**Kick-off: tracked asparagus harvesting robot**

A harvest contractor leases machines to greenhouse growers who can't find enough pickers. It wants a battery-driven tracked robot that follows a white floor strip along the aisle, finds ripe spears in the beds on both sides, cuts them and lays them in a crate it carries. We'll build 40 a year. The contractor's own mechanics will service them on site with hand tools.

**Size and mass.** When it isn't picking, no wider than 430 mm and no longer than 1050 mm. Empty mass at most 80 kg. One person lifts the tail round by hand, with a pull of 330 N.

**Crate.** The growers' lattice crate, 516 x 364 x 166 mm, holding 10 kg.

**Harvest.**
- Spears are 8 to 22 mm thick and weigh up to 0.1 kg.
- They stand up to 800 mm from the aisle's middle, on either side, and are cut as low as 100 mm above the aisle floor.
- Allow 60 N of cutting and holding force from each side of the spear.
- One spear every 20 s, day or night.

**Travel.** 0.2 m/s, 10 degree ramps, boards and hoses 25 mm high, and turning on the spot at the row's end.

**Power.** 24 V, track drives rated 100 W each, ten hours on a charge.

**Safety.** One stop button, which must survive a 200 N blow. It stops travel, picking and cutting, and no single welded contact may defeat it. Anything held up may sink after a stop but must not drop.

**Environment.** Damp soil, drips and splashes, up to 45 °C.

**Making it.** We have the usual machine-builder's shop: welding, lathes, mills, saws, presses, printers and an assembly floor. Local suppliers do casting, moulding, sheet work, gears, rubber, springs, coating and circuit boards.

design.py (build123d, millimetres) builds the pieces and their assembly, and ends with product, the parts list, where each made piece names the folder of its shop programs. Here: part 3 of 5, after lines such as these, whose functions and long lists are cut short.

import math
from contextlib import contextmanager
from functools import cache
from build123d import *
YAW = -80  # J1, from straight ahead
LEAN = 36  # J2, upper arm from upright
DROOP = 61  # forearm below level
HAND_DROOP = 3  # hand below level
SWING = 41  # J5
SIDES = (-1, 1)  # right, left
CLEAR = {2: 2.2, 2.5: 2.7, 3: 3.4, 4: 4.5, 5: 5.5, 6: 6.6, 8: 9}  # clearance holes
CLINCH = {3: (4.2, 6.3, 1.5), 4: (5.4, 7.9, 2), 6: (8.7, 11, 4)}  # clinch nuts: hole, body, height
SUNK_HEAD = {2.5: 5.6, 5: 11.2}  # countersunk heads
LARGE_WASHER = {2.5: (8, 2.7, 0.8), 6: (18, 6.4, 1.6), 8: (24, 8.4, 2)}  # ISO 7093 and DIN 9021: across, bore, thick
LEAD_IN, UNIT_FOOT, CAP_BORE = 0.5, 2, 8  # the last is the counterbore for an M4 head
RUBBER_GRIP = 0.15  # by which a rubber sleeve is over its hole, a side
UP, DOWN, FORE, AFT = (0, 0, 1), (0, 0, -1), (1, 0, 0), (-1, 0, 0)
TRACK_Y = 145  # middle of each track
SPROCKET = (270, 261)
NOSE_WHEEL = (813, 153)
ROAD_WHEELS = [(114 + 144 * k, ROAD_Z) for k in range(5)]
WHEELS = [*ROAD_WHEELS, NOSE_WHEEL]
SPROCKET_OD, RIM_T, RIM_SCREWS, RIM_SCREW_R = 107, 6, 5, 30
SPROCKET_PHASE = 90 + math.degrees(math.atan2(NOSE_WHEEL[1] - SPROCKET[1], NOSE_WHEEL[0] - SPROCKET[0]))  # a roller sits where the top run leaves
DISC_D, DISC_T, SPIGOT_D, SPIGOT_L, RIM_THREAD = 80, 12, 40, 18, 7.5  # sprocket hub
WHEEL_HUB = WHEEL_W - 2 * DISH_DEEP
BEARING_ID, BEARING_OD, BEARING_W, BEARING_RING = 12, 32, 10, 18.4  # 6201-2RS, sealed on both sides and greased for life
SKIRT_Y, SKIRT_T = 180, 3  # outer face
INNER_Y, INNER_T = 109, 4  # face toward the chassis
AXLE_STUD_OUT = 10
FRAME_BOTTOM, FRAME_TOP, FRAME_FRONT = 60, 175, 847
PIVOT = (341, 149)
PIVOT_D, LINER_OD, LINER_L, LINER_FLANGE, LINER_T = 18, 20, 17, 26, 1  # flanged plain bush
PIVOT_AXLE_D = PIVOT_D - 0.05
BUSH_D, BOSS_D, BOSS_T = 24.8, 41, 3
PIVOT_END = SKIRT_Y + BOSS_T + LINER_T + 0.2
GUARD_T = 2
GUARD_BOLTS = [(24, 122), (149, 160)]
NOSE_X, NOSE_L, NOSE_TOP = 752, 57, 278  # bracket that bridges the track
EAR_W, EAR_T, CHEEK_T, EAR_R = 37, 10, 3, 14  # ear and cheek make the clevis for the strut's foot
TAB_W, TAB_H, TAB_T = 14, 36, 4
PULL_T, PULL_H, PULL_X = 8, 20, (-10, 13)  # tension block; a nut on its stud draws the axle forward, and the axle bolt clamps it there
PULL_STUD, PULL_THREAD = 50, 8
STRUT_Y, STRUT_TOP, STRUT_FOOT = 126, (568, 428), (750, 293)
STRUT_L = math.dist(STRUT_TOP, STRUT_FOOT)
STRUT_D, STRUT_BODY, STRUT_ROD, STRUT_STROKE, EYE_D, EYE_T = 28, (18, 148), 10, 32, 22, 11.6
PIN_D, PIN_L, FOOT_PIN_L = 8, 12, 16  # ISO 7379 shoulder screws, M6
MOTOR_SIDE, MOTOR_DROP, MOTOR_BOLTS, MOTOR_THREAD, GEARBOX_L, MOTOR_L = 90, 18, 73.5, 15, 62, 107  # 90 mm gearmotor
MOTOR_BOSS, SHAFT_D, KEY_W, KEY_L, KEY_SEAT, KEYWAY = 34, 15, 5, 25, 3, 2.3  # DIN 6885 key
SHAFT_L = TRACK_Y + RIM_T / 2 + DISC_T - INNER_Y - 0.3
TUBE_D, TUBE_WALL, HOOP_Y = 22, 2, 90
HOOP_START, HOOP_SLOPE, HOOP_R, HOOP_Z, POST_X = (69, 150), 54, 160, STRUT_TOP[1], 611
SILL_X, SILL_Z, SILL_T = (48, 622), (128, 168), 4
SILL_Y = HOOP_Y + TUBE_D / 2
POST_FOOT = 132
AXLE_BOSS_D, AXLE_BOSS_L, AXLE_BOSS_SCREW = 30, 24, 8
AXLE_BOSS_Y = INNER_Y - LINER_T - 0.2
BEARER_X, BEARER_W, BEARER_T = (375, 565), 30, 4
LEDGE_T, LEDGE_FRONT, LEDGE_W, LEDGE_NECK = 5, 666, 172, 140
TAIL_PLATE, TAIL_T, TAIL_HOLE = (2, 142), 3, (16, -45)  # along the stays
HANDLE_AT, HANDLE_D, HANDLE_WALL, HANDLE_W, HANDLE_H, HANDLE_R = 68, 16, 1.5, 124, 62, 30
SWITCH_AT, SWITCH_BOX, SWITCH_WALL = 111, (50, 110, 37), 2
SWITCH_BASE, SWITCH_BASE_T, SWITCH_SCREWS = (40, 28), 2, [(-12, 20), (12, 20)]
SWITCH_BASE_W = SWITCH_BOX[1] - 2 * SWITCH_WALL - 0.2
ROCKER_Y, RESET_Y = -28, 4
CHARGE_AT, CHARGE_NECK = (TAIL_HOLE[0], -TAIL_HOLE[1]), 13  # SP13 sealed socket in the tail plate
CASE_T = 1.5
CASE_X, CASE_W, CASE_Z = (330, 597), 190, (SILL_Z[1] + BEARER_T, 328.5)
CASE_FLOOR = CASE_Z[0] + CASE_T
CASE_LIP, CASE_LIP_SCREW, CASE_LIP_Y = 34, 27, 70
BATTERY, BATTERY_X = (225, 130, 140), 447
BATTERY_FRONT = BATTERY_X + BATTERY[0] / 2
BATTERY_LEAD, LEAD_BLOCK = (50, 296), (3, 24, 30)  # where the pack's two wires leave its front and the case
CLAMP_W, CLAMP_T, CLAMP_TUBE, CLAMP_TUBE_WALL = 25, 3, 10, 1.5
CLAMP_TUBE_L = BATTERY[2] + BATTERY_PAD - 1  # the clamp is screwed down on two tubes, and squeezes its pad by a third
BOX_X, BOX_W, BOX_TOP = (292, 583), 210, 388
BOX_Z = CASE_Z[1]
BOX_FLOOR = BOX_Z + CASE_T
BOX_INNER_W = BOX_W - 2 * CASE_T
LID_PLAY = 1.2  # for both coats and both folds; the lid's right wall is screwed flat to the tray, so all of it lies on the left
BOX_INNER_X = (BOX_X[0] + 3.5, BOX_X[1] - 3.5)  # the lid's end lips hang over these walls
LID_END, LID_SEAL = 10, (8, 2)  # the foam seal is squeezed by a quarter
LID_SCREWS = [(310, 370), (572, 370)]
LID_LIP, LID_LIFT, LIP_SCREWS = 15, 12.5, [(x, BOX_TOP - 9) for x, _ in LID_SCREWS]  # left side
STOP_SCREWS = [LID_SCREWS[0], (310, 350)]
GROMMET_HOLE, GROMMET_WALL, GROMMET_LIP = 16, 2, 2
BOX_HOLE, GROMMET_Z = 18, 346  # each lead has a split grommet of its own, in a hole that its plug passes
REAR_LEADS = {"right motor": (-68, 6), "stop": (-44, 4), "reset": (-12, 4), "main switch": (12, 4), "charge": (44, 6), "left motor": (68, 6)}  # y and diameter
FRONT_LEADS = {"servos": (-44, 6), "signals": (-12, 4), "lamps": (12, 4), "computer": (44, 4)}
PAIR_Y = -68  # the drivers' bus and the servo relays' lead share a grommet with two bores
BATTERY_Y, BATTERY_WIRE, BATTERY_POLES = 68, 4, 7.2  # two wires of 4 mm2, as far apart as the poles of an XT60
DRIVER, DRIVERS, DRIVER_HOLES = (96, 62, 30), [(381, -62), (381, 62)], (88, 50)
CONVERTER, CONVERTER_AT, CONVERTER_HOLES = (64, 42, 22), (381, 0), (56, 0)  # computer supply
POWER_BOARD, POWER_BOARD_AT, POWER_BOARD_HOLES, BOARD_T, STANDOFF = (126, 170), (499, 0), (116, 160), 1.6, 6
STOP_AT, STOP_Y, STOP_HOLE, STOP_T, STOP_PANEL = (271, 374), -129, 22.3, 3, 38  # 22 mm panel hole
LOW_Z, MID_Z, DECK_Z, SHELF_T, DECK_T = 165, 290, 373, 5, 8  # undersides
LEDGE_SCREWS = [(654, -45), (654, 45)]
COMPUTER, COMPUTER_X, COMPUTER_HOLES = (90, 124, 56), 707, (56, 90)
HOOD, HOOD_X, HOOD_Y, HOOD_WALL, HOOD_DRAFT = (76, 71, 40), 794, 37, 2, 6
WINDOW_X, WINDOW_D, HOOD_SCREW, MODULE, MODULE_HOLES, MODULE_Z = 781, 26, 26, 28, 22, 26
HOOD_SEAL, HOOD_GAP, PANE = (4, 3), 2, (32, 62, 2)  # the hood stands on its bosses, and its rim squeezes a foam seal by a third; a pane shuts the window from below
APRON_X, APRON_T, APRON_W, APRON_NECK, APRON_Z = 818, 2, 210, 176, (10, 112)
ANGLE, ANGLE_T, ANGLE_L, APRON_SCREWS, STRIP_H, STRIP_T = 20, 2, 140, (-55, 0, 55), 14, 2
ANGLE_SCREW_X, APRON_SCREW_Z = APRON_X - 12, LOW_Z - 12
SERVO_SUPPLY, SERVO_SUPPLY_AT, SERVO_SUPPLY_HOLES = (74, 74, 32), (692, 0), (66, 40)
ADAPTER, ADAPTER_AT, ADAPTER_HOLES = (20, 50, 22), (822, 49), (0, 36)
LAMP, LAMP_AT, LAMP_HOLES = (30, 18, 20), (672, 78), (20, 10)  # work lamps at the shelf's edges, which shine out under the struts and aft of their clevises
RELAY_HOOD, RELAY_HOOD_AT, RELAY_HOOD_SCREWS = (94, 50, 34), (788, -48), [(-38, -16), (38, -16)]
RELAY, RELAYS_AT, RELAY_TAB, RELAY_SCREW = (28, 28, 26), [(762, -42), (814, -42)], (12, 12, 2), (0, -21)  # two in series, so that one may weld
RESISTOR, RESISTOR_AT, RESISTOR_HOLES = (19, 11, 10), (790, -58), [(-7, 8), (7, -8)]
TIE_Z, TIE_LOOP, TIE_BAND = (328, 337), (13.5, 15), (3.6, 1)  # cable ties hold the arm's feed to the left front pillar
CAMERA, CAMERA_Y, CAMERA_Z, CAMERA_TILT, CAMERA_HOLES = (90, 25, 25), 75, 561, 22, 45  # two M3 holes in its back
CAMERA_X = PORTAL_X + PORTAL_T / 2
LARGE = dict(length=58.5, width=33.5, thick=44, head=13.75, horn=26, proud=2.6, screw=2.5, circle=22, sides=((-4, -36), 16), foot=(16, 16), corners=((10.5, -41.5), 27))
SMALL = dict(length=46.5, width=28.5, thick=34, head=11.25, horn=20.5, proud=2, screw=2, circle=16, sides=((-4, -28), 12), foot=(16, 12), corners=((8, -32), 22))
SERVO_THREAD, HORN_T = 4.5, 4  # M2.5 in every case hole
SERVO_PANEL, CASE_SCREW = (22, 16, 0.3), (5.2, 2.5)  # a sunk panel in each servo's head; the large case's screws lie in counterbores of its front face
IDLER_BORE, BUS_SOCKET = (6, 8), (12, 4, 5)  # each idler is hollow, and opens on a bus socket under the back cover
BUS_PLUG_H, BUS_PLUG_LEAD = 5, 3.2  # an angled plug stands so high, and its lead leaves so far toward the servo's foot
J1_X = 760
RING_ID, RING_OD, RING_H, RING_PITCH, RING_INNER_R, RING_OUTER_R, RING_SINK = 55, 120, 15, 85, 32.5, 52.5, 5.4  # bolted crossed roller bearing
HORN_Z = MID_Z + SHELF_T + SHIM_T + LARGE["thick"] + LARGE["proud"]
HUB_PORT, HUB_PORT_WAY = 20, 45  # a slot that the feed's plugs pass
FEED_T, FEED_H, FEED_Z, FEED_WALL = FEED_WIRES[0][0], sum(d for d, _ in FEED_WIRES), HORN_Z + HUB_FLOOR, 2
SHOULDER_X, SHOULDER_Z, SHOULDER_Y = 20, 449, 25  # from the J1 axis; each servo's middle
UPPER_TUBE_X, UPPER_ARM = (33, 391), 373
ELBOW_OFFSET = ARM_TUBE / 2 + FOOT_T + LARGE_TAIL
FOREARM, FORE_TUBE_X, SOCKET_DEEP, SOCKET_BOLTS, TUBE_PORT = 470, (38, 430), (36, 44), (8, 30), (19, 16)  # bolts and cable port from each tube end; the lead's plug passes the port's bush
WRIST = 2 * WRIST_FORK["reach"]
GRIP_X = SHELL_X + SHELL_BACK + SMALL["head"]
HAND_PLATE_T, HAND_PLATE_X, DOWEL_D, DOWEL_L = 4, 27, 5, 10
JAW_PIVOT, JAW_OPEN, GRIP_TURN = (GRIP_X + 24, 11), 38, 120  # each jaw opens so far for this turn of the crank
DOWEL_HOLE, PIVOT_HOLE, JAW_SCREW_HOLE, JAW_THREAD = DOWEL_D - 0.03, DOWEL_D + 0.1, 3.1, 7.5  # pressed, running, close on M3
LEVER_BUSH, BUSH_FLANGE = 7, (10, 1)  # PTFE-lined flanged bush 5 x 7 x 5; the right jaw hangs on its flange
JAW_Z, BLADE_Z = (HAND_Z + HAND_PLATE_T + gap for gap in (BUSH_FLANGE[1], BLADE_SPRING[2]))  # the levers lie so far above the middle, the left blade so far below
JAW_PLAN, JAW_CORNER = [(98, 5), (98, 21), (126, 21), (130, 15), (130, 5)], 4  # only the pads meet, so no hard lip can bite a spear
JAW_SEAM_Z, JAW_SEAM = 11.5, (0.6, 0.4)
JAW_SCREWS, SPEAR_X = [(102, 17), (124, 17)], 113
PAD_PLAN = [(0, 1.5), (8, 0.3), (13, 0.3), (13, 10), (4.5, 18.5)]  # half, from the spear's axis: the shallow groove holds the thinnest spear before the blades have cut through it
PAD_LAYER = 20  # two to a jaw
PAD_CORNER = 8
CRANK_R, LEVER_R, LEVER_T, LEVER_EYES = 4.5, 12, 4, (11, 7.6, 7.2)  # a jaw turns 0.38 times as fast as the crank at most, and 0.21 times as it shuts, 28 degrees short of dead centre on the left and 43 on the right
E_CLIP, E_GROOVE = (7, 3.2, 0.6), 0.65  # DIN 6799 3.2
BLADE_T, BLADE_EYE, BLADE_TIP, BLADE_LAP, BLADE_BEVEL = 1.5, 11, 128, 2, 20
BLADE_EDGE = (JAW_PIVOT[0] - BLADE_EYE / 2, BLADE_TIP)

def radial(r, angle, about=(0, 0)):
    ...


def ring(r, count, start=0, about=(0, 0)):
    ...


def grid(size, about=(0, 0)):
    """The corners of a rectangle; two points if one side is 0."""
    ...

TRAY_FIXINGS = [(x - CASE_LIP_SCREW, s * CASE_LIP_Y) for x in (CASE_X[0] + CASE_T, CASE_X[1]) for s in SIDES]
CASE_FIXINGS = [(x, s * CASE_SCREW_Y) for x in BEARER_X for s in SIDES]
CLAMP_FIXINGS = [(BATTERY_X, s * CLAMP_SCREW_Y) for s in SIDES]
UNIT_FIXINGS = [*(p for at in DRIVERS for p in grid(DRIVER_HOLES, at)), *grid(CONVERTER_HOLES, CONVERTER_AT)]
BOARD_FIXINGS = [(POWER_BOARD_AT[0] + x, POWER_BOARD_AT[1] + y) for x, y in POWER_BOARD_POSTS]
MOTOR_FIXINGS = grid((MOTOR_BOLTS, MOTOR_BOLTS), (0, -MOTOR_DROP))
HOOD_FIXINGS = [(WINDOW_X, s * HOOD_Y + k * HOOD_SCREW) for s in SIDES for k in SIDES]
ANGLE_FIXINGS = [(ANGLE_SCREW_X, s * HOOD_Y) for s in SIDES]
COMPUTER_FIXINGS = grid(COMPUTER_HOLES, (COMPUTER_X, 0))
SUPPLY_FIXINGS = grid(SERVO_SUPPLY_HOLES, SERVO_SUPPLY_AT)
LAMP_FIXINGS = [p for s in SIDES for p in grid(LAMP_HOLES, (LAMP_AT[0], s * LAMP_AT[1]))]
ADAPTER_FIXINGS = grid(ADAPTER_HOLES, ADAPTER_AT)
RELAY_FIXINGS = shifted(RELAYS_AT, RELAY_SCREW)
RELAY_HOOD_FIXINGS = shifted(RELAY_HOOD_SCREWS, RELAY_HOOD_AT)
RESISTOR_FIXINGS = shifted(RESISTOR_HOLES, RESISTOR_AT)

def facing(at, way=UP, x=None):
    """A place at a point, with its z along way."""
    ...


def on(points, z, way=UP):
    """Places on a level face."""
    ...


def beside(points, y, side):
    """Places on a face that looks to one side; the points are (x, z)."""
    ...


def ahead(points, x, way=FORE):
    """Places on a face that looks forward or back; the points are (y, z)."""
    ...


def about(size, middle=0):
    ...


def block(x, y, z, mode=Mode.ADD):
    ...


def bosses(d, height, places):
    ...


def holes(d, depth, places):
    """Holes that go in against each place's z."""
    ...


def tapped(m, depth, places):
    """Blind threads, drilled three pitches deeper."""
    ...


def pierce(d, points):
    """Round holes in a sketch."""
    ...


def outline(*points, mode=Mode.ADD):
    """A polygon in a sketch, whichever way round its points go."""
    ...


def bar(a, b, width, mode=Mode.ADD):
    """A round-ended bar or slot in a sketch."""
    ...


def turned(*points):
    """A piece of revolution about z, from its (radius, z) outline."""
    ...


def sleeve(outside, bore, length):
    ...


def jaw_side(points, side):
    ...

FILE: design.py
def pad_plan(side=1, at=0):
    """A pad's outline, about a spear's axis that stands at x = at."""
    with BuildSketch() as plan:
        outline(*jaw_side([(at + x, y) for x, y in [*PAD_PLAN, *((-x, y) for x, y in PAD_PLAN[:0:-1])]], side))
        fillet(plan.vertices().filter_by(lambda v: abs(v.Y) >= PAD_PLAN[3][1]), PAD_CORNER)
    return plan.sketch


def jaw_plan(side):
    with BuildSketch() as plan:
        outline(*jaw_side(JAW_PLAN, side))
        fillet(plan.vertices().filter_by(lambda v: abs(v.Y) > JAW_PLAN[0][1] + 1), JAW_CORNER)
    return plan.sketch


def jaw_foot(side):
    """The right jaw reaches down to the lower blade."""
    return BLADE_Z + BLADE_T * (side < 0)


def jaw(side):
    """Half of the white head, with the pads' pocket. It takes the cutting torque from the lever down to the blade, so it is of metal, with both ends milled to height."""
    screws, foot, plan, pocket = jaw_side(JAW_SCREWS, side), jaw_foot(side), jaw_plan(side), pad_plan(side, SPEAR_X)
    with BuildPart() as piece:
        with BuildSketch(Plane.XY.offset(-foot)):
            add(plan)
            add(pocket, mode=Mode.SUBTRACT)
        extrude(amount=foot + JAW_Z)
        with BuildSketch(*(Plane.XY.offset(s * JAW_SEAM_Z) for s in SIDES)):
            add(plan)
            offset(amount=-JAW_SEAM[1], mode=Mode.SUBTRACT)
        extrude(amount=JAW_SEAM[0] / 2, both=True, mode=Mode.SUBTRACT)
        tapped(3, JAW_THREAD, on(screws, JAW_Z) + on(screws, -foot, DOWN))
    return piece.part


def make_left_jaw():
    return jaw(1)


def make_right_jaw():
    return jaw(-1)


def make_blade():
    """Drawn as the left one, flat side down; turned over, it is the right one. The edge runs back past the pivot, so the two lie crossed on each other at every opening, as scissors do."""
    (x0, x1), py, back = BLADE_EDGE, JAW_PIVOT[1], JAW_PLAN[1][1]
    with BuildPart() as blade:
        with BuildSketch():
            outline((x0, -BLADE_LAP), (x1, -BLADE_LAP), (x1, back - 3), (x1 - 3, back), (JAW_SCREWS[0][0] - 2, back), radial(BLADE_EYE / 2, 105, JAW_PIVOT), (x0, py))
            with Locations(JAW_PIVOT):
                Circle(BLADE_EYE / 2)
            pierce(PIVOT_HOLE, [JAW_PIVOT])
            pierce(JAW_SCREW_HOLE, JAW_SCREWS)
        extrude(amount=BLADE_T)
        with BuildSketch(Plane.YZ.offset(x0 - 1)):
            outline((-BLADE_LAP, 0), (BLADE_T / math.tan(math.radians(BLADE_BEVEL)) - BLADE_LAP, BLADE_T), (-BLADE_LAP, BLADE_T))
        extrude(amount=x1 - x0 + 2, mode=Mode.SUBTRACT)
    return blade.part


def make_grip_pad():
    """Soft EPDM sponge, ASTM D1056 2A0: 35 kPa at most to squeeze it by a quarter."""
    with BuildPart() as pad:
        extrude(pad_plan(), amount=PAD_LAYER)
    return pad.part


# ================================================================ bought units

def socket_at(size):
    """The bus sockets lie in both sides of a servo, near its back face."""
    return (size["head"] - 0.55 * size["length"] - 3, size["width"] / 2, 5 - size["thick"] / 2)


def case_corners(size, side):
    corners, apart = size["corners"]
    return on([(x, k * apart / 2) for x in corners for k in SIDES], side * size["thick"] / 2, (0, 0, side))


def case_holes(size):
    """Every free M2.5 hole of a servo's case: in its sides, its foot and its corners."""
    xs, across = size["sides"]
    sides = [at for s in SIDES for at in beside([(x, k * across / 2) for x in xs for k in SIDES], s * size["width"] / 2, s)]
    faces = case_corners(size, -1) + (case_corners(size, 1) if size is SMALL else [])
    return sides + faces + ahead(grid(size["foot"]), size["head"] - size["length"], AFT)


def horn_holes(size, idler):
    return [at for s in SIDES[1 - idler:] for at in on(ring(size["circle"] / 2, 8), s * (size["thick"] / 2 + size["proud"]), (0, 0, s))]


def servo_case(size, idler):
    half, x = size["thick"] / 2, (size["head"] - size["length"], size["head"])
    with BuildPart() as case:
        block(x, about(size["width"]), about(size["thick"]))
        chamfer(case.edges().filter_by(Axis.Z), 1.5)
        with BuildSketch(Plane.XY.offset(half * 0.62), Plane.XY.offset(-half * 0.45)):  # seams of the three-part case
            with Locations((sum(x) / 2, 0)):
                Rectangle(size["length"] + 1, size["width"] + 1)
                Rectangle(size["length"] - 0.6, size["width"] - 0.6, mode=Mode.SUBTRACT)
        extrude(amount=0.4, mode=Mode.SUBTRACT)
        holes(size["horn"] + 0.4, HORN_T - size["proud"] + 0.1, [facing((0, 0, s * half), (0, 0, s)) for s in SIDES[1 - idler:]])
        holes(8.1, size["thick"] - (0 if idler else 12), on([(0, 0)], half))
        holes(2.5, SERVO_THREAD, case_holes(size))
        block((x[1] - SERVO_PANEL[2], x[1]), about(SERVO_PANEL[1]), about(min(SERVO_PANEL[0], half), 0.08 * half), Mode.SUBTRACT)
        if size is LARGE:
            holes(*CASE_SCREW, case_corners(size, 1))
            with Locations(*(at * Pos(0, 0, -CASE_SCREW[1]) for at in case_corners(size, 1))):
                add(cap_screw(2.5, 4))
        sx, sy, sz = socket_at(size)
        for s in SIDES:
            block(about(BUS_SOCKET[0], sx), (s * sy, s * (sy - BUS_SOCKET[1])), about(BUS_SOCKET[2], sz), Mode.SUBTRACT)
    return case.part


def servo_output(size, idler):
    face = size["thick"] / 2 + size["proud"]
    with BuildPart() as output:
        for s in SIDES[1 - idler:]:
            bosses(size["horn"], HORN_T, [facing((0, 0, s * face), (0, 0, -s))])
        chamfer(output.edges().filter_by(lambda e: abs(e.center().Z) > face - 0.1), 0.3)
        bosses(8, 2 * face if idler else face + size["thick"] / 2 - 13, [facing((0, 0, face), DOWN)])
        holes(size["screw"], HORN_T, horn_holes(size, idler))
        holes(5, 1, on([(0, 0)], face))
        if idler:
            holes(*IDLER_BORE, on([(0, 0)], -face, DOWN))
    return output.part


def bus_plug_outlet():
    x, y, _ = socket_at(SMALL)
    return (x - BUS_PLUG_LEAD, -y - BUS_PLUG_H / 2, -SMALL["thick"] / 2)


def make_bus_plug():
    """Lies low in a small servo's socket, so that the fork passes over it; its lead leaves toward the back face."""
    (x, y, z), (length, deep, width) = socket_at(SMALL), BUS_SOCKET
    with BuildPart() as plug:
        block(about(length, x), (deep - y, -y - BUS_PLUG_H), about(width, z))
        bosses(BUS_PLUG_H - 0.2, width, [facing(bus_plug_outlet())])
    return plug.part


def make_track_motor():
    """The shaft stands on z, above the middle of the square gearbox."""
    with BuildPart() as motor:
        with BuildSketch():
            with Locations((0, -MOTOR_DROP)):
                RectangleRounded(MOTOR_SIDE, MOTOR_SIDE, 7)
        extrude(amount=-GEARBOX_L)
        bosses(MOTOR_SIDE - 4, MOTOR_L - GEARBOX_L, on([(0, -MOTOR_DROP)], -GEARBOX_L, DOWN))
        fillet(motor.edges().group_by(Axis.Z)[0], 5)
        bosses(MOTOR_BOSS, INNER_T + 1, on([(0, 0)], 0))
        holes(SHAFT_D + 3.1, 35, on([(0, 0)], INNER_T + 1))
        holes(6, MOTOR_THREAD, on(MOTOR_FIXINGS, 0))
    return motor.part


KEY_AT = SHAFT_L - KEY_L / 2 - 2


def make_motor_shaft():
    r, shoulder = SHAFT_D / 2, TRACK_Y + RIM_T / 2 - SPIGOT_L - INNER_Y
    with BuildPart() as shaft:
        add(turned((0, -29), (r + 1.5, -29), (r + 1.5, shoulder), (r - 0.005, shoulder), (r - 0.005, SHAFT_L - LEAD_IN), (r - LEAD_IN, SHAFT_L), (0, SHAFT_L)))
        with BuildSketch(Plane.YZ.offset(r - KEY_SEAT)):
            with Locations((0, KEY_AT)):
                SlotOverall(KEY_L, KEY_W, rotation=90)
        extrude(amount=KEY_W, mode=Mode.SUBTRACT)
        holes(6, 14, on([(0, 0)], SHAFT_L))
    return shaft.part


def make_key():
    with BuildPart() as key:
        with BuildSketch():
            SlotOverall(KEY_L, KEY_W)
        extrude(amount=KEY_W)
    return key.part


def make_bearing_outer():
    return sleeve(BEARING_OD, BEARING_RING + 0.2, BEARING_W)


def make_bearing_inner():
    return sleeve(BEARING_RING, BEARING_ID, BEARING_W)


def make_pivot_liner():
    r = LINER_OD / 2 + 0.03  # presses into an H7 bore
    return turned((PIVOT_D / 2, LINER_T - LINER_L), (r, LINER_T - LINER_L), (r, 0), (LINER_FLANGE / 2, 0), (LINER_FLANGE / 2, LINER_T), (PIVOT_D / 2, LINER_T))


def make_lever_bush():
    bore, r, (flange_d, t) = DOWEL_D / 2 + 0.02, LEVER_BUSH / 2 + 0.015, BUSH_FLANGE  # presses into an H7 bore
    return turned((bore, -LEVER_T), (r, -LEVER_T), (r, 0), (flange_d / 2, 0), (flange_d / 2, t), (bore, t))


def strut_eye(z):
    with BuildPart() as eye:
        with Locations(facing((0, 0, z), (0, 1, 0))):
            Cylinder(EYE_D / 2, EYE_T)
            Cylinder(PIN_D / 2 + 0.04, EYE_T, mode=Mode.SUBTRACT)
        fillet(eye.edges().group_by(SortBy.LENGTH)[-1], 2)
    return eye.part


PISTON_Z = STRUT_BODY[1] - 50  # the piston's face meets the rod guide here


def make_strut_tube():
    """Along z from the upper eye."""
    r, (top, end) = STRUT_D / 2, STRUT_BODY
    with BuildPart() as tube:
        add(turned((0, 7), (5, 7), (5, top), (r - 3, top), (r, top + 3), (r, end - 2), (r - 2, end), (STRUT_ROD / 2 + 0.05, end), (STRUT_ROD / 2 + 0.05, PISTON_Z), (r - 1.5, PISTON_Z), (r - 1.5, PISTON_Z - 8 - STRUT_STROKE), (0, PISTON_Z - 8 - STRUT_STROKE)))
        add(strut_eye(0))
    return tube.part


def make_strut_rod():
    r = STRUT_D / 2 - 1.55
    with BuildPart() as rod:
        add(turned((0, PISTON_Z - 8), (r, PISTON_Z - 8), (r, PISTON_Z), (STRUT_ROD / 2, PISTON_Z), (STRUT_ROD / 2, STRUT_L - 7), (0, STRUT_L - 7)))
        add(strut_eye(STRUT_L))
    return rod.part


def shoulder_screw(length):
    with BuildPart() as pin:
        add(turned((0, -11), (2.4, -11), (3, -10.4), (3, 0), (PIN_D / 2 - 0.01, 0), (PIN_D / 2 - 0.01, length), (6.5, length), (6.5, length + 5), (6, length + 5.5), (0, length + 5.5)))
        with BuildSketch(Plane.XY.offset(length + 5.5)):
            RegularPolygon(2, 6, major_radius=False)
        extrude(amount=-3.3, mode=Mode.SUBTRACT)
    return pin.part


def make_ring_outer():
    p, h, c = RING_PITCH / 2 + 0.25, 4.2, RING_H / 2
    with BuildPart() as outer:
        add(turned((p, 0), (RING_OD / 2 - 0.7, 0), (RING_OD / 2, 0.7), (RING_OD / 2, RING_H - 0.7), (RING_OD / 2 - 0.7, RING_H), (p, RING_H), (p, c + h), (p + h, c), (p, c - h)))
        holes(CLEAR[5], RING_H, on(ring(RING_OUTER_R, 8), RING_H))
        holes(9.5, RING_SINK, on(ring(RING_OUTER_R, 8), 0, DOWN))
    return outer.part


def make_ring_inner():
    p, h, c = RING_PITCH / 2, 4.2, RING_H / 2
    with BuildPart() as inner:
        add(turned((RING_ID / 2, 0), (p - 0.25, 0), (p - 0.25, c - h), (p, c - h), (p + h + 0.2, c), (p, c + h), (p - 0.25, c + h), (p - 0.25, RING_H), (RING_ID / 2, RING_H)))
        holes(5, RING_H, on(ring(RING_INNER_R, 8), RING_H))
    return inner.part


def make_stop_body():
    return turned((0, -13), (11, -13), (11, 0), (14.75, 0), (14.75, 10), (13.75, 11), (9.1, 11), (9.1, 5), (0, 5))


def make_stop_head():
    with BuildPart() as head:
        bosses(40, 19, on([(0, 0)], 20))
        fillet(head.edges().group_by(Axis.Z)[-1], 9.5)
        fillet(head.edges().group_by(Axis.Z)[0], 1.5)
        bosses(18, 12, on([(0, 0)], 10))
    return head.part


def make_stop_nut():
    with BuildPart() as nut:
        bosses(29, 6, on([(0, 0)], -STOP_T, DOWN))
        holes(3, 6, on(ring(14.5, 12), -STOP_T))
        holes(22, 6, on([(0, 0)], -STOP_T))
    return nut.part


def make_stop_contacts():
    """Both contacts are potted in one block with their lead."""
    with BuildPart() as contacts:
        block(about(38), about(20), (-43, -19))
        fillet(contacts.edges().filter_by(Axis.Z), 2)
        bosses(29.5, 6, on([(0, 0)], -13, DOWN))
        bosses(8, 4, on([(0, 0)], -43, DOWN))
    return contacts.part

def make_main_switch():
    with BuildPart() as switch:
        block(about(21), about(15), (0, 2))
        block(about(19), about(12.7), (-11, 0))
        with BuildSketch(Plane.XZ):
            outline((-8.3, 2), (8.3, 2), (8.3, 5), (-8.3, 3))
        extrude(amount=5, both=True)
        for s in SIDES:
            block(about(0.8, 3.5 * s), about(4.8), (-17, -11))
    return switch.part


def make_reset_button():
    with BuildPart() as button:
        add(turned((0, -14), (4.75, -14), (4.75, -SWITCH_WALL), (3.5, -SWITCH_WALL), (3.5, 3), (2, 3), (2, 8), (0, 8)))
        for s in SIDES:
            block(about(2, 2 * s), about(0.6), (-19, -14))
    return button.part


def make_reset_nut():
    with BuildPart() as piece:
        add(hexagon(10, 1.8))
        holes(7, 2, on([(0, 0)], 0, DOWN))
    return piece.part


def make_charge_socket():
    neck = CHARGE_NECK / 2
    with BuildPart() as socket:
        add(turned((0, -13), (neck, -13), (neck, 0), (9.75, 0), (9.75, 2), (neck, 2), (neck, 10), (0, 10)))
        holes(1.6, 7, on(ring(2.5, 3), 10))
    return socket.part


def make_socket_nut():
    with BuildPart() as piece:
        add(hexagon(17, 4))
        holes(CHARGE_NECK, 4, on([(0, 0)], 4))
    return piece.part


def make_socket_cap():
    return turned((CHARGE_NECK / 2, 2), (8.5, 2), (8.5, 11), (7.5, 12), (0, 12), (0, 10), (CHARGE_NECK / 2, 10))


def rubber_grommet(hole, panel, bores=None, wall=GROMMET_WALL):
    """bores: the place and diameter of each lead, if the grommet closes on them."""
    groove, lip = hole / 2, hole / 2 + wall
    with BuildPart() as grommet:
        add(turned((0, GROMMET_LIP), (lip, GROMMET_LIP), (lip, 0), (groove, 0), (groove, -panel), (lip, -panel), (lip, -panel - GROMMET_LIP), (0, -panel - GROMMET_LIP)))
        for x, d in [(0, hole - 2 * wall)] if bores is None else bores:
            holes(d, panel + 2 * GROMMET_LIP, on([(x, 0)], GROMMET_LIP))
    return grommet.part


def cable_tie(length, width, corner):
    band, t = TIE_BAND
    with BuildPart() as tie:
        with BuildSketch():
            RectangleRounded(length + 2 * t, width + 2 * t, corner + t)
            with Locations((length / 2 + 2.5, 0)):
                Rectangle(4, 5)
            RectangleRounded(length, width, corner, mode=Mode.SUBTRACT)
        extrude(amount=band / 2, both=True)
    return tie.part


def sleeve_grommet(hole, length, collar):
    r, bore = hole / 2 + RUBBER_GRIP, hole / 2 - 1
    return turned((bore, -length), (r - 0.4, -length), (r, 0.6 - length), (r, 0), (hole / 2 + collar, 0), (hole / 2 + collar, 1.5), (bore, 1.5))


def make_tube_plug():
    shank, head, length = TUBE_D / 2 - TUBE_WALL + 2 * RUBBER_GRIP, TUBE_D / 2 - 0.5, 11
    return turned((0, 0), (0, 3), (head - 1.5, 3), (head, 1.5), (head, 0), (shank, 0), (shank, 1 - length), (shank - 1, -length), (shank - 2.5, -length), (shank - 2.5, 0))


def cased_unit(size, r=3, thread=0, fixings=()):
    """A unit in a plain case, with blind threads in its underside."""
    with BuildPart() as unit:
        with BuildSketch():
            RectangleRounded(size[0], size[1], r)
        extrude(amount=size[2])
        chamfer(unit.edges().group_by(Axis.Z)[-1], 1)
        if fixings:
            holes(thread, 2 * thread, on(fixings, 0, DOWN))
    return unit.part


def finned_unit(size, fixings):
    """A potted unit with cooling fins, on a foot plate with screw holes."""
    length = fixings[0] - 8
    with BuildPart() as unit:
        block(about(size[0]), about(size[1]), (0, UNIT_FOOT))
        block(about(length), about(size[1]), (0, size[2]))
        with Locations((0, 0, size[2])):
            with GridLocations(0, 7, 1, int(size[1] / 7) - 1):
                Box(length, 4, 10, mode=Mode.SUBTRACT)
        holes(CLEAR[3], UNIT_FOOT, on(grid(fixings), UNIT_FOOT))
    return unit.part


def make_battery():
    with BuildPart() as battery:
        add(cased_unit(BATTERY, 6))
        block((BATTERY[0] / 2 - 6, BATTERY[0] / 2 + LEAD_BLOCK[0]), about(LEAD_BLOCK[1], BATTERY_LEAD[0]), about(LEAD_BLOCK[2], BATTERY_LEAD[1] - CASE_FLOOR))  # fuse and lead
    return battery.part


def make_computer():
    with BuildPart() as computer:
        add(cased_unit(COMPUTER, 6, 4, grid(COMPUTER_HOLES)))
        with Locations((0, 0, COMPUTER[2] - 8)):  # sockets
            with GridLocations(COMPUTER[0], 22, 2, 5):
                Box(10, 13, 6, mode=Mode.SUBTRACT)
    return computer.part


def make_servo_relay():
    with BuildPart() as relay:
        add(cased_unit(RELAY, 2))
        block(about(RELAY_TAB[0]), (-RELAY[1] / 2 - RELAY_TAB[1], 0), (0, RELAY_TAB[2]))
        holes(CLEAR[3], RELAY_TAB[2], on([RELAY_SCREW], RELAY_TAB[2]))
    return relay.part


def make_brake_resistor():
    with BuildPart() as resistor:
        add(cased_unit(RESISTOR, 1))
        with BuildSketch():
            for x, y in RESISTOR_HOLES:
                bar((x, 0), (x, y), 5)
            pierce(CLEAR[2], RESISTOR_HOLES)
        extrude(amount=UNIT_FOOT)
    return resistor.part


def make_work_lamp():
    with BuildPart() as lamp:
        add(cased_unit(LAMP, 2, 3, grid(LAMP_HOLES)))
        bosses(14, 2, beside([(0, LAMP[2] / 2)], -LAMP[1] / 2, -1))
    return lamp.part


def strip_module(lens, reach):
    """A small board that looks down: the strip camera or its lamp."""
    with BuildPart() as module:
        block(about(MODULE), about(MODULE), (-BOARD_T, 0))
        bosses(lens, reach, on([(0, 0)], -BOARD_T, DOWN))
        block(about(8), about(5), (0, 4))  # socket
        holes(2.4, BOARD_T, on(grid((MODULE_HOLES, 0)), 0))
    return module.part


def make_camera_body():
    """Looks along -y."""
    with BuildPart() as body:
        with BuildSketch(Plane.XZ):
            SlotOverall(CAMERA[0], CAMERA[2])
        extrude(amount=CAMERA[1] / 2, both=True)
        fillet(body.faces().sort_by(Axis.Y)[-1].edges(), 3)
        fillet(body.faces().sort_by(Axis.Y)[0].edges(), 1.5)
        with BuildSketch(Plane.XZ.offset(CAMERA[1] / 2)):
            SlotOverall(CAMERA[0] - 6, CAMERA[2] - 6)
        extrude(amount=-1, mode=Mode.SUBTRACT)
        with Locations((0, 5, CAMERA[2] / 2)):  # vents
            with GridLocations(4, 0, 15, 1):
                Box(1.6, 5, 2, mode=Mode.SUBTRACT)
        holes(3, 4.5, beside(grid((CAMERA_HOLES, 0)), CAMERA[1] / 2, 1))
        holes(6.35, 6, on([(0, 0)], -CAMERA[2] / 2, DOWN))  # 1/4-20 tripod socket
        block((-CAMERA[0] / 2, 4 - CAMERA[0] / 2), about(7, 4), about(12), Mode.SUBTRACT)
    return body.part


def make_camera_window():
    with BuildPart() as window:
        with BuildSketch(Plane.XZ.offset(CAMERA[1] / 2)):
            SlotOverall(CAMERA[0] - 6, CAMERA[2] - 6)
        extrude(amount=-1)
        holes(8, 0.4, beside([(x, 0) for x in (-32, -17, 12, 33)], -CAMERA[1] / 2, -1))  # lenses and projector
    return window.part


def make_angled_plug():
    with BuildPart() as plug:
        block((-6 - CAMERA[0] / 2, 4 - CAMERA[0] / 2), about(7, 4), about(12))
        bosses(6, 14, on([(-3 - CAMERA[0] / 2, 4)], 0, DOWN))
    return plug.part


def make_straight_plug():
    with BuildPart() as plug:
        block((-17 - CAMERA[0] / 2, 4 - CAMERA[0] / 2), about(7, 4), about(12))
        bosses(6.5, 8, ahead([(4, 0)], -17 - CAMERA[0] / 2, AFT))
    return plug.part


# ================================================================ fasteners: the origin is where the head bears

CAP_HEAD = {2: 3.8, 2.5: 4.5, 3: 5.5, 4: 7, 5: 8.5, 6: 10}  # ISO 4762
CAP_KEY = {2: 1.5, 2.5: 2, 3: 2.5, 4: 3, 5: 4, 6: 5}
BUTTON_HEAD = {2.5: (4.7, 1.4, 1.5), 3: (5.7, 1.65, 2), 4: (7.6, 2.2, 2.5), 5: (9.5, 2.75, 3), 6: (10.5, 3.3, 4), 8: (14, 4.4, 5)}  # ISO 7380: across, high, key
HEXAGON = {2.5: (5, 2), 3: (5.5, 2.4), 4: (7, 3.2), 5: (8, 4.7), 6: (10, 5.2), 8: (13, 6.8)}  # ISO 4032: across flats, high
PAN_HEAD = {2.2: (4.2, 1.8), 2.5: (5, 2.1), 2.9: (5.5, 2.4), 3: (5.6, 2.4)}


def socket_screw(d, length, head, top, key):
    with BuildPart() as screw:
        add(turned((0, -length), (0.38 * d, -length), (d / 2, 0.12 * d - length), *head, (0, top)))
        with BuildSketch(Plane.XY.offset(top)):
            RegularPolygon(key / 2, 6, major_radius=False)
        extrude(amount=-0.35 * d, mode=Mode.SUBTRACT)
    return screw.part


@cache
def cap_screw(d, length):
    r = CAP_HEAD[d] / 2
    return socket_screw(d, length, [(d / 2, 0), (r, 0), (r, 0.9 * d), (0.9 * r, d)], d, CAP_KEY[d])


@cache
def button_screw(d, length):
    across, high, key = BUTTON_HEAD[d]
    return socket_screw(d, length, [(d / 2, 0), (across / 2, 0), (across / 2, 0.2 * high), (0.39 * across, 0.7 * high), (0.24 * across, high)], high, key)


@cache
def sunk_screw(d, length):
    return socket_screw(d, length, [(d / 2, (d - SUNK_HEAD[d]) / 2), (SUNK_HEAD[d] / 2, 0)], 0, 0.6 * d)


@cache
def set_screw(d, length):
    return socket_screw(d, length, [(d / 2, 0)], 0, d / 2)


def threaded_rod(d, length):
    return turned((0, -length), (0.38 * d, -length), (d / 2, 0.12 * d - length), (d / 2, 0), (0, 0))


@cache
def pan_screw(d, length):
    across, high = PAN_HEAD[d]
    with BuildPart() as screw:
        add(turned((0, -length), (0.3 * d, -length), (d / 2, 0.3 * d - length), (d / 2, 0), (across / 2, 0), (across / 2, high / 2), (0.3 * across, high), (0, high)))
        with Locations((0, 0, high)):
            Box(0.5 * across, 0.5, high, mode=Mode.SUBTRACT)
            Box(0.5, 0.5 * across, high, mode=Mode.SUBTRACT)
    return screw.part


def hexagon(across, high):
    with BuildPart() as piece:
        with BuildSketch():
            RegularPolygon(across / 2, 6, major_radius=False)
        extrude(amount=high)
    return piece.part


@cache
def hex_bolt(d, length):
    with BuildPart() as bolt:
        add(hexagon(HEXAGON[d][0], 0.66 * d))
        bosses(d, length, on([(0, 0)], 0, DOWN))
    return bolt.part


@cache
def nut(d):
    across, high = HEXAGON[d]
    with BuildPart() as piece:
        add(hexagon(across, high))
        holes(d, high, on([(0, 0)], 0, DOWN))
    return piece.part


def lock_nut(d):
    with BuildPart() as piece:
        add(nut(d))
        bosses(1.5 * d, 0.3 * d, on([(0, 0)], HEXAGON[d][1]))
        holes(d, 2 * d, on([(0, 0)], 0, DOWN))
    return piece.part


@cache
def clinch_nut(d):
    hole, body, high = CLINCH[d]
    return turned((d / 2, -0.9), (hole / 2, -0.9), (hole / 2, 0), (body / 2, 0), (body / 2, high), (d / 2, high))


def make_standoff():
    with BuildPart() as standoff:
        add(hexagon(5.5, STANDOFF))
        bosses(3, 6, on([(0, 0)], 0, DOWN))
        holes(3, 4.5, on([(0, 0)], STANDOFF))
    return standoff.part


def make_dowel():
    r = DOWEL_D / 2
    return turned((0, 0), (r - 0.4, 0), (r, 0.4), (r, DOWEL_L - 0.4), (r - 0.4, DOWEL_L), (0, DOWEL_L))


def make_e_clip():
    with BuildPart() as clip:
        add(sleeve(*E_CLIP))
        block((0, E_CLIP[0]), about(E_CLIP[1] - 0.4), (0, E_CLIP[2]), Mode.SUBTRACT)
    return clip.part


# ================================================================ the build: where each copy goes, on which body, and from which way it comes

PLACES, BODIES, JOINS, ORDER = {}, {"chassis": []}, [], []
BENCHES = [ORDER]
NAMED = {-1: "right", 1: "left"}

BASE = Pos(J1_X, 0, 0) * Rot(0, 0, YAW)
DRUM = BASE * Pos(0, 0, FEED_Z) * Rot(0, 0, HUB_PORT_WAY)
UPPER = BASE * Pos(SHOULDER_X, 0, SHOULDER_Z) * Rot(0, LEAN - 90, 0)
FORE_ARM = UPPER * Pos(UPPER_ARM, 0, -ELBOW_OFFSET) * Rot(0, 90 - LEAN + DROOP, 0)
KNUCKLE = FORE_ARM * Pos(FOREARM, 0, 0) * Rot(0, HAND_DROOP - DROOP, 0)
HAND = KNUCKLE * Pos(WRIST, 0, 0) * Rot(0, 0, SWING)
TAIL = Pos(HOOP_START[0], 0, HOOP_START[1]) * Rot(0, -HOOP_SLOPE, 0) * Pos(0, 0, TAIL_T / 2)
SWITCH_SEAT = TAIL * Pos(SWITCH_AT, 0, 0)
SWITCH_PANEL = SWITCH_SEAT * Pos(0, 0, SWITCH_BOX[2])
STOP = facing((STOP_AT[0], STOP_Y, STOP_AT[1]), (0, -1, 0), (1, 0, 1))
HORN_LEVEL = HORN_Z - LARGE["proud"] - LARGE["thick"] / 2
J1_SERVO = facing((J1_X, 0, HORN_LEVEL), UP, AFT)
SHOULDER_SERVOS = {s: BASE * facing((SHOULDER_X, s * SHOULDER_Y, SHOULDER_Z), (0, s, 0), UP) for s in SIDES}
ELBOW_SERVO = UPPER * facing((UPPER_ARM, 0, -ELBOW_OFFSET), (0, 1, 0), DOWN)
PITCH_SERVO = FORE_ARM * facing((FOREARM, 0, 0), (0, -1, 0), FORE)
SWING_SERVO = HAND * facing((0, 0, 0), DOWN, AFT)
GRIP_SERVO = HAND * facing((GRIP_X, 0, 0), UP, AFT)
MOUNTS = {s: Pos(CAMERA_X, s * CAMERA_Y, CAMERA_Z) * Rot(0, 0, 90 + 90 * s) for s in SIDES}
CAMERAS = {s: MOUNTS[s] * Rot(CAMERA_TILT, 0, 0) for s in SIDES}
MOTORS = {s: facing((SPROCKET[0], s * INNER_Y, SPROCKET[1]), (0, s, 0), (-s, 0, 0)) for s in SIDES}


def point(at, xyz=(0, 0, 0)):
    return [round(v, 4) for v in (at * Pos(*xyz)).position]


def heading(at, way=UP):
    return [round(v, 6) for v in ((at * Pos(*way)).position - at.position).normalized()]


def within(frame, places):
    return [frame * at for at in places]


def side_view(y):
    """Stands up what is drawn as seen from the right."""
    return Pos(0, y, 0) * Rot(90, 0, 0)


def plate(side, y, t, at=(0, 0)):
    """The same for a plate that lies between y and y + t from the middle."""
    return side_view(y + t if side > 0 else -y) * Pos(*at)


def across(at, side, y, x=FORE):
    return facing((at[0], side * y, at[1]), (0, side, 0), x)


def new(name, body, at, **joins):
    PLACES.setdefault(name, []).append(at)
    copy = f"{name}-{len(PLACES[name])}"
    BODIES.setdefault(body, []).append(copy)
    JOINS.extend([copy, other, how] for how, others in joins.items() for other in ([others] if isinstance(others, str) else others))
    return copy


def step(copies, way, travel=60):
    BENCHES[-1].append({"put": list(copies), **coming(way, travel)})
    return copies


def put(name, body, at, way=None, travel=60, path=None, **joins):
    """One copy; it comes along its own z unless a way or a path is given."""
    copy = new(name, body, at, **joins)
    BENCHES[-1].append({"put": [copy], **({"path": path} if path else coming(way or heading(at), travel))})
    return copy


def drive(name, body, places, travel=30, **joins):
    """Screws, nuts and the like, each along its own axis."""
    ways = {}
    for at in places:
        ways.setdefault(tuple(heading(at)), []).append(new(name, body, at, **joins))
    return [copy for way, copies in ways.items() for copy in step(copies, way, travel)]


def reverse(places, grip):
    """The places of the nuts for screws at these places."""
    return [at * Pos(0, 0, -grip) * Rot(180, 0, 0) for at in places]


def bolt(screw, nut_size, body, places, grip):
    drive(screw, body, places, grip + 20)
    drive(f"Nut M{nut_size}", body, reverse(places, grip), 10)


@contextmanager
def aside(name, **move):
    """What is put inside is built on a bench of its own, and then goes in as one."""
    BENCHES.append([])
    yield
    ORDER.append({"group": name, "steps": BENCHES.pop()})
    BENCHES[-1].append({"put": ["@" + name], **move})


def coming(way, travel=100):
    return {"from": list(way), "travel": travel}


def build_chassis():
    ledges = step([new("Ledge", "chassis", Pos(0, 0, z - LEDGE_T)) for z in (LOW_Z, DECK_Z)], UP)
    for ledge, z in zip(ledges, (LOW_Z, DECK_Z)):
        drive("Clinch nut M6", "chassis", on(LEDGE_SCREWS, z - LEDGE_T, DOWN), press=ledge)
    posts, hoops, sills = [], [], []
    for s in SIDES:
        out = (0, s, 0)
        posts.append(put("Post", "chassis", Pos(POST_X, s * HOOP_Y, POST_FOOT), out, weld=ledges))
        hoops.append(put("Hoop", "chassis", side_view(s * HOOP_Y), out, weld=posts[-1]))
        sills.append(put("Sill", "chassis", plate(s, SILL_Y, SILL_T), out, weld=[posts[-1], hoops[-1]]))
        put("Axle boss", "chassis", across(PIVOT, s, AXLE_BOSS_Y, DOWN), weld=sills[-1])
        put("Strut boss", "chassis", across(STRUT_TOP, s, STRUT_Y - PIN_L / 2), weld=hoops[-1])
    for x in BEARER_X:
        put("Bearer", "chassis", Pos(x, 0, SILL_Z[1]), weld=sills)
    tail = put("Tail plate", "chassis", TAIL * Pos(0, 0, -TAIL_T), weld=hoops)
    put("Handle", "chassis", TAIL * Pos(HANDLE_AT, 0, 0), weld=tail)
    with aside("switch base", **coming(heading(TAIL))):
        base = put("Switch base", "chassis", SWITCH_SEAT, weld=tail)
        drive("Clinch nut M3", "chassis", within(SWITCH_SEAT, [at for s in SIDES for at in beside(SWITCH_SCREWS, s * (SWITCH_BASE_W / 2 - SWITCH_BASE_T), -s)]), press=base)
    for s, post, hoop in zip(SIDES, posts, hoops):
        put("Tube plug", "chassis", facing((POST_X, s * HOOP_Y, POST_FOOT), DOWN), press=post)
        put("Tube plug", "chassis", facing((HOOP_START[0], s * HOOP_Y, HOOP_START[1]), heading(TAIL, AFT)), press=hoop)
    put("Tail grommet", "chassis", TAIL * Pos(*TAIL_HOLE), snap=tail)
    charge = TAIL * Pos(*CHARGE_AT)
    put("Charge socket", "chassis", charge)
    drive("Socket nut", "chassis", reverse([charge], TAIL_T))
    put("Socket cap", "chassis", charge)
    put("Pivot axle", "chassis", across(PIVOT, 1, 0), travel=320)
    drive("Set screw M6x6", "chassis", [facing((PIVOT[0], s * (AXLE_BOSS_Y - AXLE_BOSS_L + AXLE_BOSS_SCREW), PIVOT[1] - PIVOT_AXLE_D / 2 - 6), DOWN) for s in SIDES])


def build_control_tray():
    tray = put("Control tray", "chassis", Pos(0, 0, BOX_Z))
    drive("Clinch nut M3", "chassis", on(UNIT_FIXINGS + BOARD_FIXINGS, BOX_Z, DOWN), press=tray)
    wall = BOX_INNER_W / 2 - CASE_T
    drive("Clinch nut M3", "chassis", beside(LIP_SCREWS, wall, -1), press=tray)
    drive("Clinch nut M4", "chassis", beside(LID_SCREWS + STOP_SCREWS[1:], -wall, 1), press=tray)
    for name, size in (("Box grommet", 4), ("Power grommet", 6)):
        rear, front = ([(y, GROMMET_Z) for y, d in leads.values() if d == size] for leads in (REAR_LEADS, FRONT_LEADS))
        drive(name, "chassis", ahead(rear, BOX_INNER_X[0], AFT) + ahead(front, BOX_INNER_X[1]), snap=tray)
    drive("Battery grommet", "chassis", ahead([(BATTERY_Y, GROMMET_Z), (PAIR_Y, GROMMET_Z)], BOX_INNER_X[1]), snap=tray)
    for at in DRIVERS:
        put("Track driver", "chassis", Pos(*at, BOX_FLOOR))
    put("Computer supply", "chassis", Pos(*CONVERTER_AT, BOX_FLOOR))
    drive("Cap screw M3x6", "chassis", on(UNIT_FIXINGS, BOX_FLOOR + UNIT_FOOT))
    drive("Standoff", "chassis", on(BOARD_FIXINGS, BOX_FLOOR))
    put("Power board", "chassis", Pos(*POWER_BOARD_AT, BOX_FLOOR + STANDOFF))
    drive("Pan screw M3x5", "chassis", on(BOARD_FIXINGS, BOX_FLOOR + STANDOFF + BOARD_T))


def build_case():
    with aside("battery case", path=[[0, 0, 6], [0, -300, 0]]):
        case = put("Battery case", "chassis", Pos(0, 0, CASE_Z[0]))
        drive("Clinch nut M6", "chassis", on(CASE_FIXINGS, CASE_FLOOR) + on(CLAMP_FIXINGS, CASE_Z[0], DOWN), press=case)
        put("Battery stop", "chassis", Pos(BATTERY_FRONT + 0.3, 0, CASE_FLOOR), weld=case)
        ends, rear = [], CASE_X[0] + CASE_T
        for x, way in ((rear, AFT), (CASE_X[1], FORE)):
            with aside(f"case end at {x}", **coming(way)):
                ends.append(put("Case end", "chassis", facing((x, 0, CASE_Z[1]), AFT, DOWN), weld=case))
                drive("Clinch nut M4", "chassis", on([(x - CASE_LIP_SCREW, s * CASE_LIP_Y) for s in SIDES], CASE_Z[1] - CASE_T, DOWN), press=ends[-1])
        for name, face, way, end in zip(("Blind grommet", "Battery grommet"), CASE_X, (AFT, FORE), ends):
            drive(name, "chassis", ahead([BATTERY_LEAD], face, way), snap=end)
        put("Battery pad", "chassis", facing((rear, 0, CASE_FLOOR + BATTERY[2] / 2), FORE, UP), path=[[60, 0, 0], [0, 0, 120]], glue=ends[0])
    drive("Cap screw M6x12", "chassis", on(CASE_FIXINGS, SILL_Z[1], DOWN))


def build_power():
    """The lid slides off under the crate's tray, and the battery is unplugged there. With its plugs drawn, the control tray slides out too; the pack lifts out once the crate's tray is off."""
    sideways = [[0, 0, LID_LIFT], [-4, 0, 0], [0, -320, 0]]
    put("Battery", "chassis", Pos(BATTERY_X, 0, CASE_FLOOR), path=[[0, 0, 170], [-80, 0, 0], [0, 0, 130]])
    drive("Clamp tube", "chassis", on(CLAMP_FIXINGS, CASE_FLOOR), 170)
    with aside("battery clamp", path=[[0, 0, 30], [0, -300, 0]]):
        clamp = put("Battery clamp", "chassis", Pos(BATTERY_X, 0, CASE_FLOOR + CLAMP_TUBE_L))
        put("Battery pad", "chassis", on([(BATTERY_X, 0)], CASE_FLOOR + CLAMP_TUBE_L, DOWN)[0], glue=clamp)
    drive("Cap screw M6x150", "chassis", on(CLAMP_FIXINGS, CASE_FLOOR + CLAMP_TUBE_L + CLAMP_T), 180)
    with aside("control tray", path=sideways):
        build_control_tray()
    drive("Button screw M4x8", "chassis", on(TRAY_FIXINGS, BOX_FLOOR), 130)
    with aside("control lid", path=sideways):
        lid = put("Control lid", "chassis", facing((0, LID_PLAY / 2, BOX_TOP), DOWN, FORE))
        drive("Lid seal", "chassis", on([(x - s * (2 * CASE_T + LID_SEAL[0] / 2), LID_PLAY / 2) for x, s in zip(BOX_X, SIDES)], BOX_TOP - CASE_T, DOWN), glue=lid)
    with aside("stop button", **coming(heading(STOP), 140)):
        put("Stop bracket", "chassis", side_view(-BOX_W / 2))
        step([new("Stop button", "chassis", STOP), new("Stop head", "chassis", STOP)], heading(STOP))
        for name in ("Stop nut", "Stop contacts"):
            put(name, "chassis", STOP, heading(STOP, DOWN))
    drive("Button screw M4x8", "chassis", beside(LID_SCREWS[1:], -BOX_W / 2, -1) + beside(STOP_SCREWS, -BOX_W / 2 - STOP_T, -1))
    drive("Cap screw M3x6", "chassis", beside(LIP_SCREWS, BOX_INNER_W / 2, 1))
    with aside("switch box", **coming(heading(TAIL))):
        box = put("Switch box", "chassis", SWITCH_SEAT)
        put("Main switch", "chassis", SWITCH_PANEL * Pos(0, ROCKER_Y, 0), snap=box)
        put("Reset button", "chassis", SWITCH_PANEL * Pos(0, RESET_Y, 0), heading(TAIL, DOWN))
        put("Reset nut", "chassis", SWITCH_PANEL * Pos(0, RESET_Y, 0))
    drive("Button screw M3x6", "chassis", within(SWITCH_SEAT, [at for s in SIDES for at in beside(SWITCH_SCREWS, s * SWITCH_BOX[1] / 2, s)]))


def build_wheel(side, k):
    """A wheel on its two bearings, with axle and spacers."""
    frame, wheel = f"{NAMED[side]} frame", f"{NAMED[side]} wheel {k + 1}"
    middle = across(WHEELS[k], side, TRACK_Y)
    with aside(wheel, **coming(FORE if WHEELS[k] == NOSE_WHEEL else DOWN, 120)):
        body = put("Track wheel", wheel, middle)
        ends = (middle, middle * Rot(180, 0, 0))
        cups = drive("Bearing cup", wheel, [end * Pos(0, 0, WHEEL_HUB / 2) for end in ends], press=body)
        axle = put("Wheel axle", frame, middle, travel=80)
        for end, cup in zip(ends, cups):
            seat = end * Pos(0, 0, WHEEL_HUB / 2 - BEARING_W)
            step([new("Bearing outer ring", wheel, seat, press=cup), new("Bearing inner ring", frame, seat)], heading(end))
            put("Wheel spacer", frame, end * Pos(0, 0, WHEEL_HUB / 2), press=axle)


def build_track_frame(s):
    frame, out, inward = f"{NAMED[s]} frame", (0, s, 0), (0, -s, 0)
    inner = put("Inner plate", frame, plate(s, INNER_Y, INNER_T))
    skirt = put(f"{NAMED[s].title()} skirt", frame, side_view(s * SKIRT_Y), out, weld=inner)
    bush = put("Pivot bush", frame, across(PIVOT, s, SKIRT_Y), travel=90, weld=[skirt, inner])
    bracket = put("Nose bracket", frame, facing((NOSE_X, s * SKIRT_Y, FRAME_TOP), inward, (s, 0, 0)), UP, weld=[skirt, inner])
    put("Strut ear", frame, plate(s, STRUT_Y + PIN_L / 2, EAR_T, STRUT_FOOT), UP, weld=bracket)
    put("Strut cheek", frame, plate(s, STRUT_Y - PIN_L / 2 - CHEEK_T, CHEEK_T, STRUT_FOOT), UP, weld=bracket)
    pulls = (SKIRT_Y, INNER_Y - PULL_T)
    tabs = [(s * (y + PULL_T / 2), NOSE_WHEEL[1]) for y in pulls]
    for at, to in zip(ahead(tabs, FRAME_FRONT), (skirt, inner)):
        put("Tension tab", frame, at, weld=to)
    drive("Pivot liner", frame, [across(PIVOT, s, SKIRT_Y + BOSS_T), *reverse([across(PIVOT, s, INNER_Y)], 0)], press=bush)
    put(f"{NAMED[s].title()} tail guard", frame, side_view(s * (SKIRT_Y + GUARD_T)), out, 90)
    bolt("Button screw M6x12", 6, frame, beside(GUARD_BOLTS, s * (SKIRT_Y + GUARD_T), s), GUARD_T + SKIRT_T)
    for k in range(len(WHEELS)):
        build_wheel(s, k)
    drive("Button screw M8x16", frame, beside(ROAD_WHEELS, s * INNER_Y, -s))
    drive("Stud M8x25", frame, beside(ROAD_WHEELS, s * (SKIRT_Y + AXLE_STUD_OUT), s))
    drive("Nut M8", frame, beside(ROAD_WHEELS, s * SKIRT_Y, s))
    for y, way in zip(pulls, (out, inward)):
        put("Tension block", frame, plate(s, y, PULL_T, NOSE_WHEEL), way)
    drive("Threaded rod M5x50", frame, ahead(tabs, NOSE_WHEEL[0] + PULL_X[1] - PULL_THREAD + PULL_STUD), 60)
    drive("Lock nut M5", frame, ahead(tabs, FRAME_FRONT + TAB_T))
    drive("Hexagon bolt M8x25", frame, beside([NOSE_WHEEL], s * (SKIRT_Y + PULL_T), s) + beside([NOSE_WHEEL], s * (INNER_Y - PULL_T), -s), 40)


def build_track(s):
    frame, sprocket, out = f"{NAMED[s]} frame", f"{NAMED[s]} sprocket", (0, s, 0)
    clocked = (radial(1, SPROCKET_PHASE)[0], 0, radial(1, SPROCKET_PHASE)[1])
    shaft, hub = across(SPROCKET, s, INNER_Y, clocked), across(SPROCKET, s, TRACK_Y + RIM_T / 2, clocked)
    along = (STRUT_FOOT[0] - STRUT_TOP[0], 0, STRUT_FOOT[1] - STRUT_TOP[1])
    strut = facing((STRUT_TOP[0], s * STRUT_Y, STRUT_TOP[1]), along, (-along[2], 0, along[0]))
    with aside(f"{NAMED[s]} track unit", **coming(out, 220)):
        build_track_frame(s)
        step([new("Track motor", frame, MOTORS[s]), new("Motor shaft", sprocket, shaft)], (0, -s, 0), 80)
        drive("Cap screw M6x16", frame, within(MOTORS[s], on(MOTOR_FIXINGS, INNER_T)))
        put("Key", sprocket, shaft * facing((SHAFT_D / 2 - KEY_SEAT, 0, KEY_AT), FORE, UP), travel=10)
        with aside(sprocket, **coming(out)):
            put("Sprocket hub", sprocket, hub)
            put("Sprocket rim", sprocket, hub * Pos(0, 0, -RIM_T), (0, -s, 0))
            drive("Cap screw M4x12", sprocket, within(hub, on(ring(RIM_SCREW_R, RIM_SCREWS), -RIM_T, DOWN)))
        put("Washer M6x18", sprocket, hub * Pos(0, 0, DISC_T))
        put("Button screw M6x12", sprocket, hub * Pos(0, 0, DISC_T + LARGE_WASHER[6][2]))
        BENCHES[-1].append({"put": [new(name, frame, side_view(s * TRACK_Y)) for name in ("Track chain", "Track blocks")], "in_place": "opened"})
        step([new("Strut tube", f"{NAMED[s]} strut", strut), new("Strut rod", f"{NAMED[s]} strut rod", strut)], heading(strut, FORE))
        drive("Foot pin", frame, reverse([across(STRUT_FOOT, s, STRUT_Y + PIN_L / 2)], 0))
    put("Washer M8x24", "chassis", across(PIVOT, s, PIVOT_END))
    put("Button screw M8x16", "chassis", across(PIVOT, s, PIVOT_END + LARGE_WASHER[8][2]))
    put("Strut pin", "chassis", across(STRUT_TOP, s, STRUT_Y - PIN_L / 2))


def servo(kind, case_body, case_at, output_body, output_at, way, travel=70):
    step([new(f"{kind} servo", case_body, case_at), new(f"{kind} horn", output_body, output_at)], way, travel)


def build_lower_tier():
    top = LOW_Z + SHELF_T
    shelf = put("Lower shelf", "chassis", Pos(0, 0, LOW_Z))
    drive("Hood seal", "chassis", on(grid((0, 2 * HOOD_Y), (HOOD_X, 0)), top), glue=shelf)
    drive("Window pane", "chassis", on(grid((0, 2 * HOOD_Y), (WINDOW_X, 0)), LOW_Z, DOWN), glue=shelf)
    computer = put("Computer", "chassis", Pos(COMPUTER_X, 0, top))
    drive("Cap screw M4x12", "chassis", on(COMPUTER_FIXINGS, LOW_Z, DOWN))
    put("Modem", "chassis", Pos(COMPUTER_X, 0, top + COMPUTER[2]), glue=computer)  # double-sided tape
    for s, module in zip(SIDES, ("Strip camera", "Strip lamp")):
        with aside(f"{NAMED[s]} hood", **coming(UP)):
            seat = Pos(WINDOW_X, s * HOOD_Y, top + MODULE_Z)
            hood = put("Sensor hood", "chassis", Pos(HOOD_X, s * HOOD_Y, top))
            put("Hood grommet", "chassis", Pos(WINDOW_X, s * HOOD_Y, top + HOOD[2]), snap=hood)
            put(module, "chassis", seat, DOWN)
            drive("Tapping screw 2.2x6.5", "chassis", within(seat, on(grid((MODULE_HOLES, 0)), -BOARD_T, DOWN)), 40)
    drive("Tapping screw 2.9x16", "chassis", on(HOOD_FIXINGS, LOW_Z - PANE[2], DOWN))
    put("Apron angle", "chassis", facing((APRON_X, 0, LOW_Z), DOWN, (0, -1, 0)))
    drive("Button screw M4x8", "chassis", on(ANGLE_FIXINGS, LOW_Z - ANGLE_T, DOWN))
    put("Apron", "chassis", ahead([(0, 0)], APRON_X)[0])
    put("Apron strip", "chassis", ahead([(0, APRON_SCREW_Z)], APRON_X + APRON_T)[0])
    bolt("Button screw M4x12", 4, "chassis", ahead([(y, APRON_SCREW_Z) for y in APRON_SCREWS], APRON_X + APRON_T + STRIP_T), STRIP_T + APRON_T + ANGLE_T)


def build_middle_tier():
    top = MID_Z + SHELF_T
    put("Middle shelf", "chassis", Pos(0, 0, MID_Z))
    put("Servo supply", "chassis", Pos(*SERVO_SUPPLY_AT, top))
    drive("Cap screw M3x6", "chassis", on(SUPPLY_FIXINGS, top + UNIT_FOOT))
    put("Bus adapter", "chassis", Pos(*ADAPTER_AT, top))
    for s in SIDES:
        put("Work lamp", "chassis", Pos(LAMP_AT[0], s * LAMP_AT[1], top) * Rot(0, 0, 90 + 90 * s))
    drive("Cap screw M3x10", "chassis", on(LAMP_FIXINGS + ADAPTER_FIXINGS, MID_Z, DOWN))
    put("Brake resistor", "chassis", Pos(*RESISTOR_AT, top))
    drive("Cap screw M2x6", "chassis", on(RESISTOR_FIXINGS, top + UNIT_FOOT))
    for at in RELAYS_AT:
        put("Servo relay", "chassis", Pos(*at, top))
    drive("Cap screw M3x6", "chassis", on(RELAY_FIXINGS, top + RELAY_TAB[2]), 40)
    put("Relay hood", "chassis", Pos(*RELAY_HOOD_AT, top))
    drive("Tapping screw 2.9x13", "chassis", on(RELAY_HOOD_FIXINGS, MID_Z, DOWN))
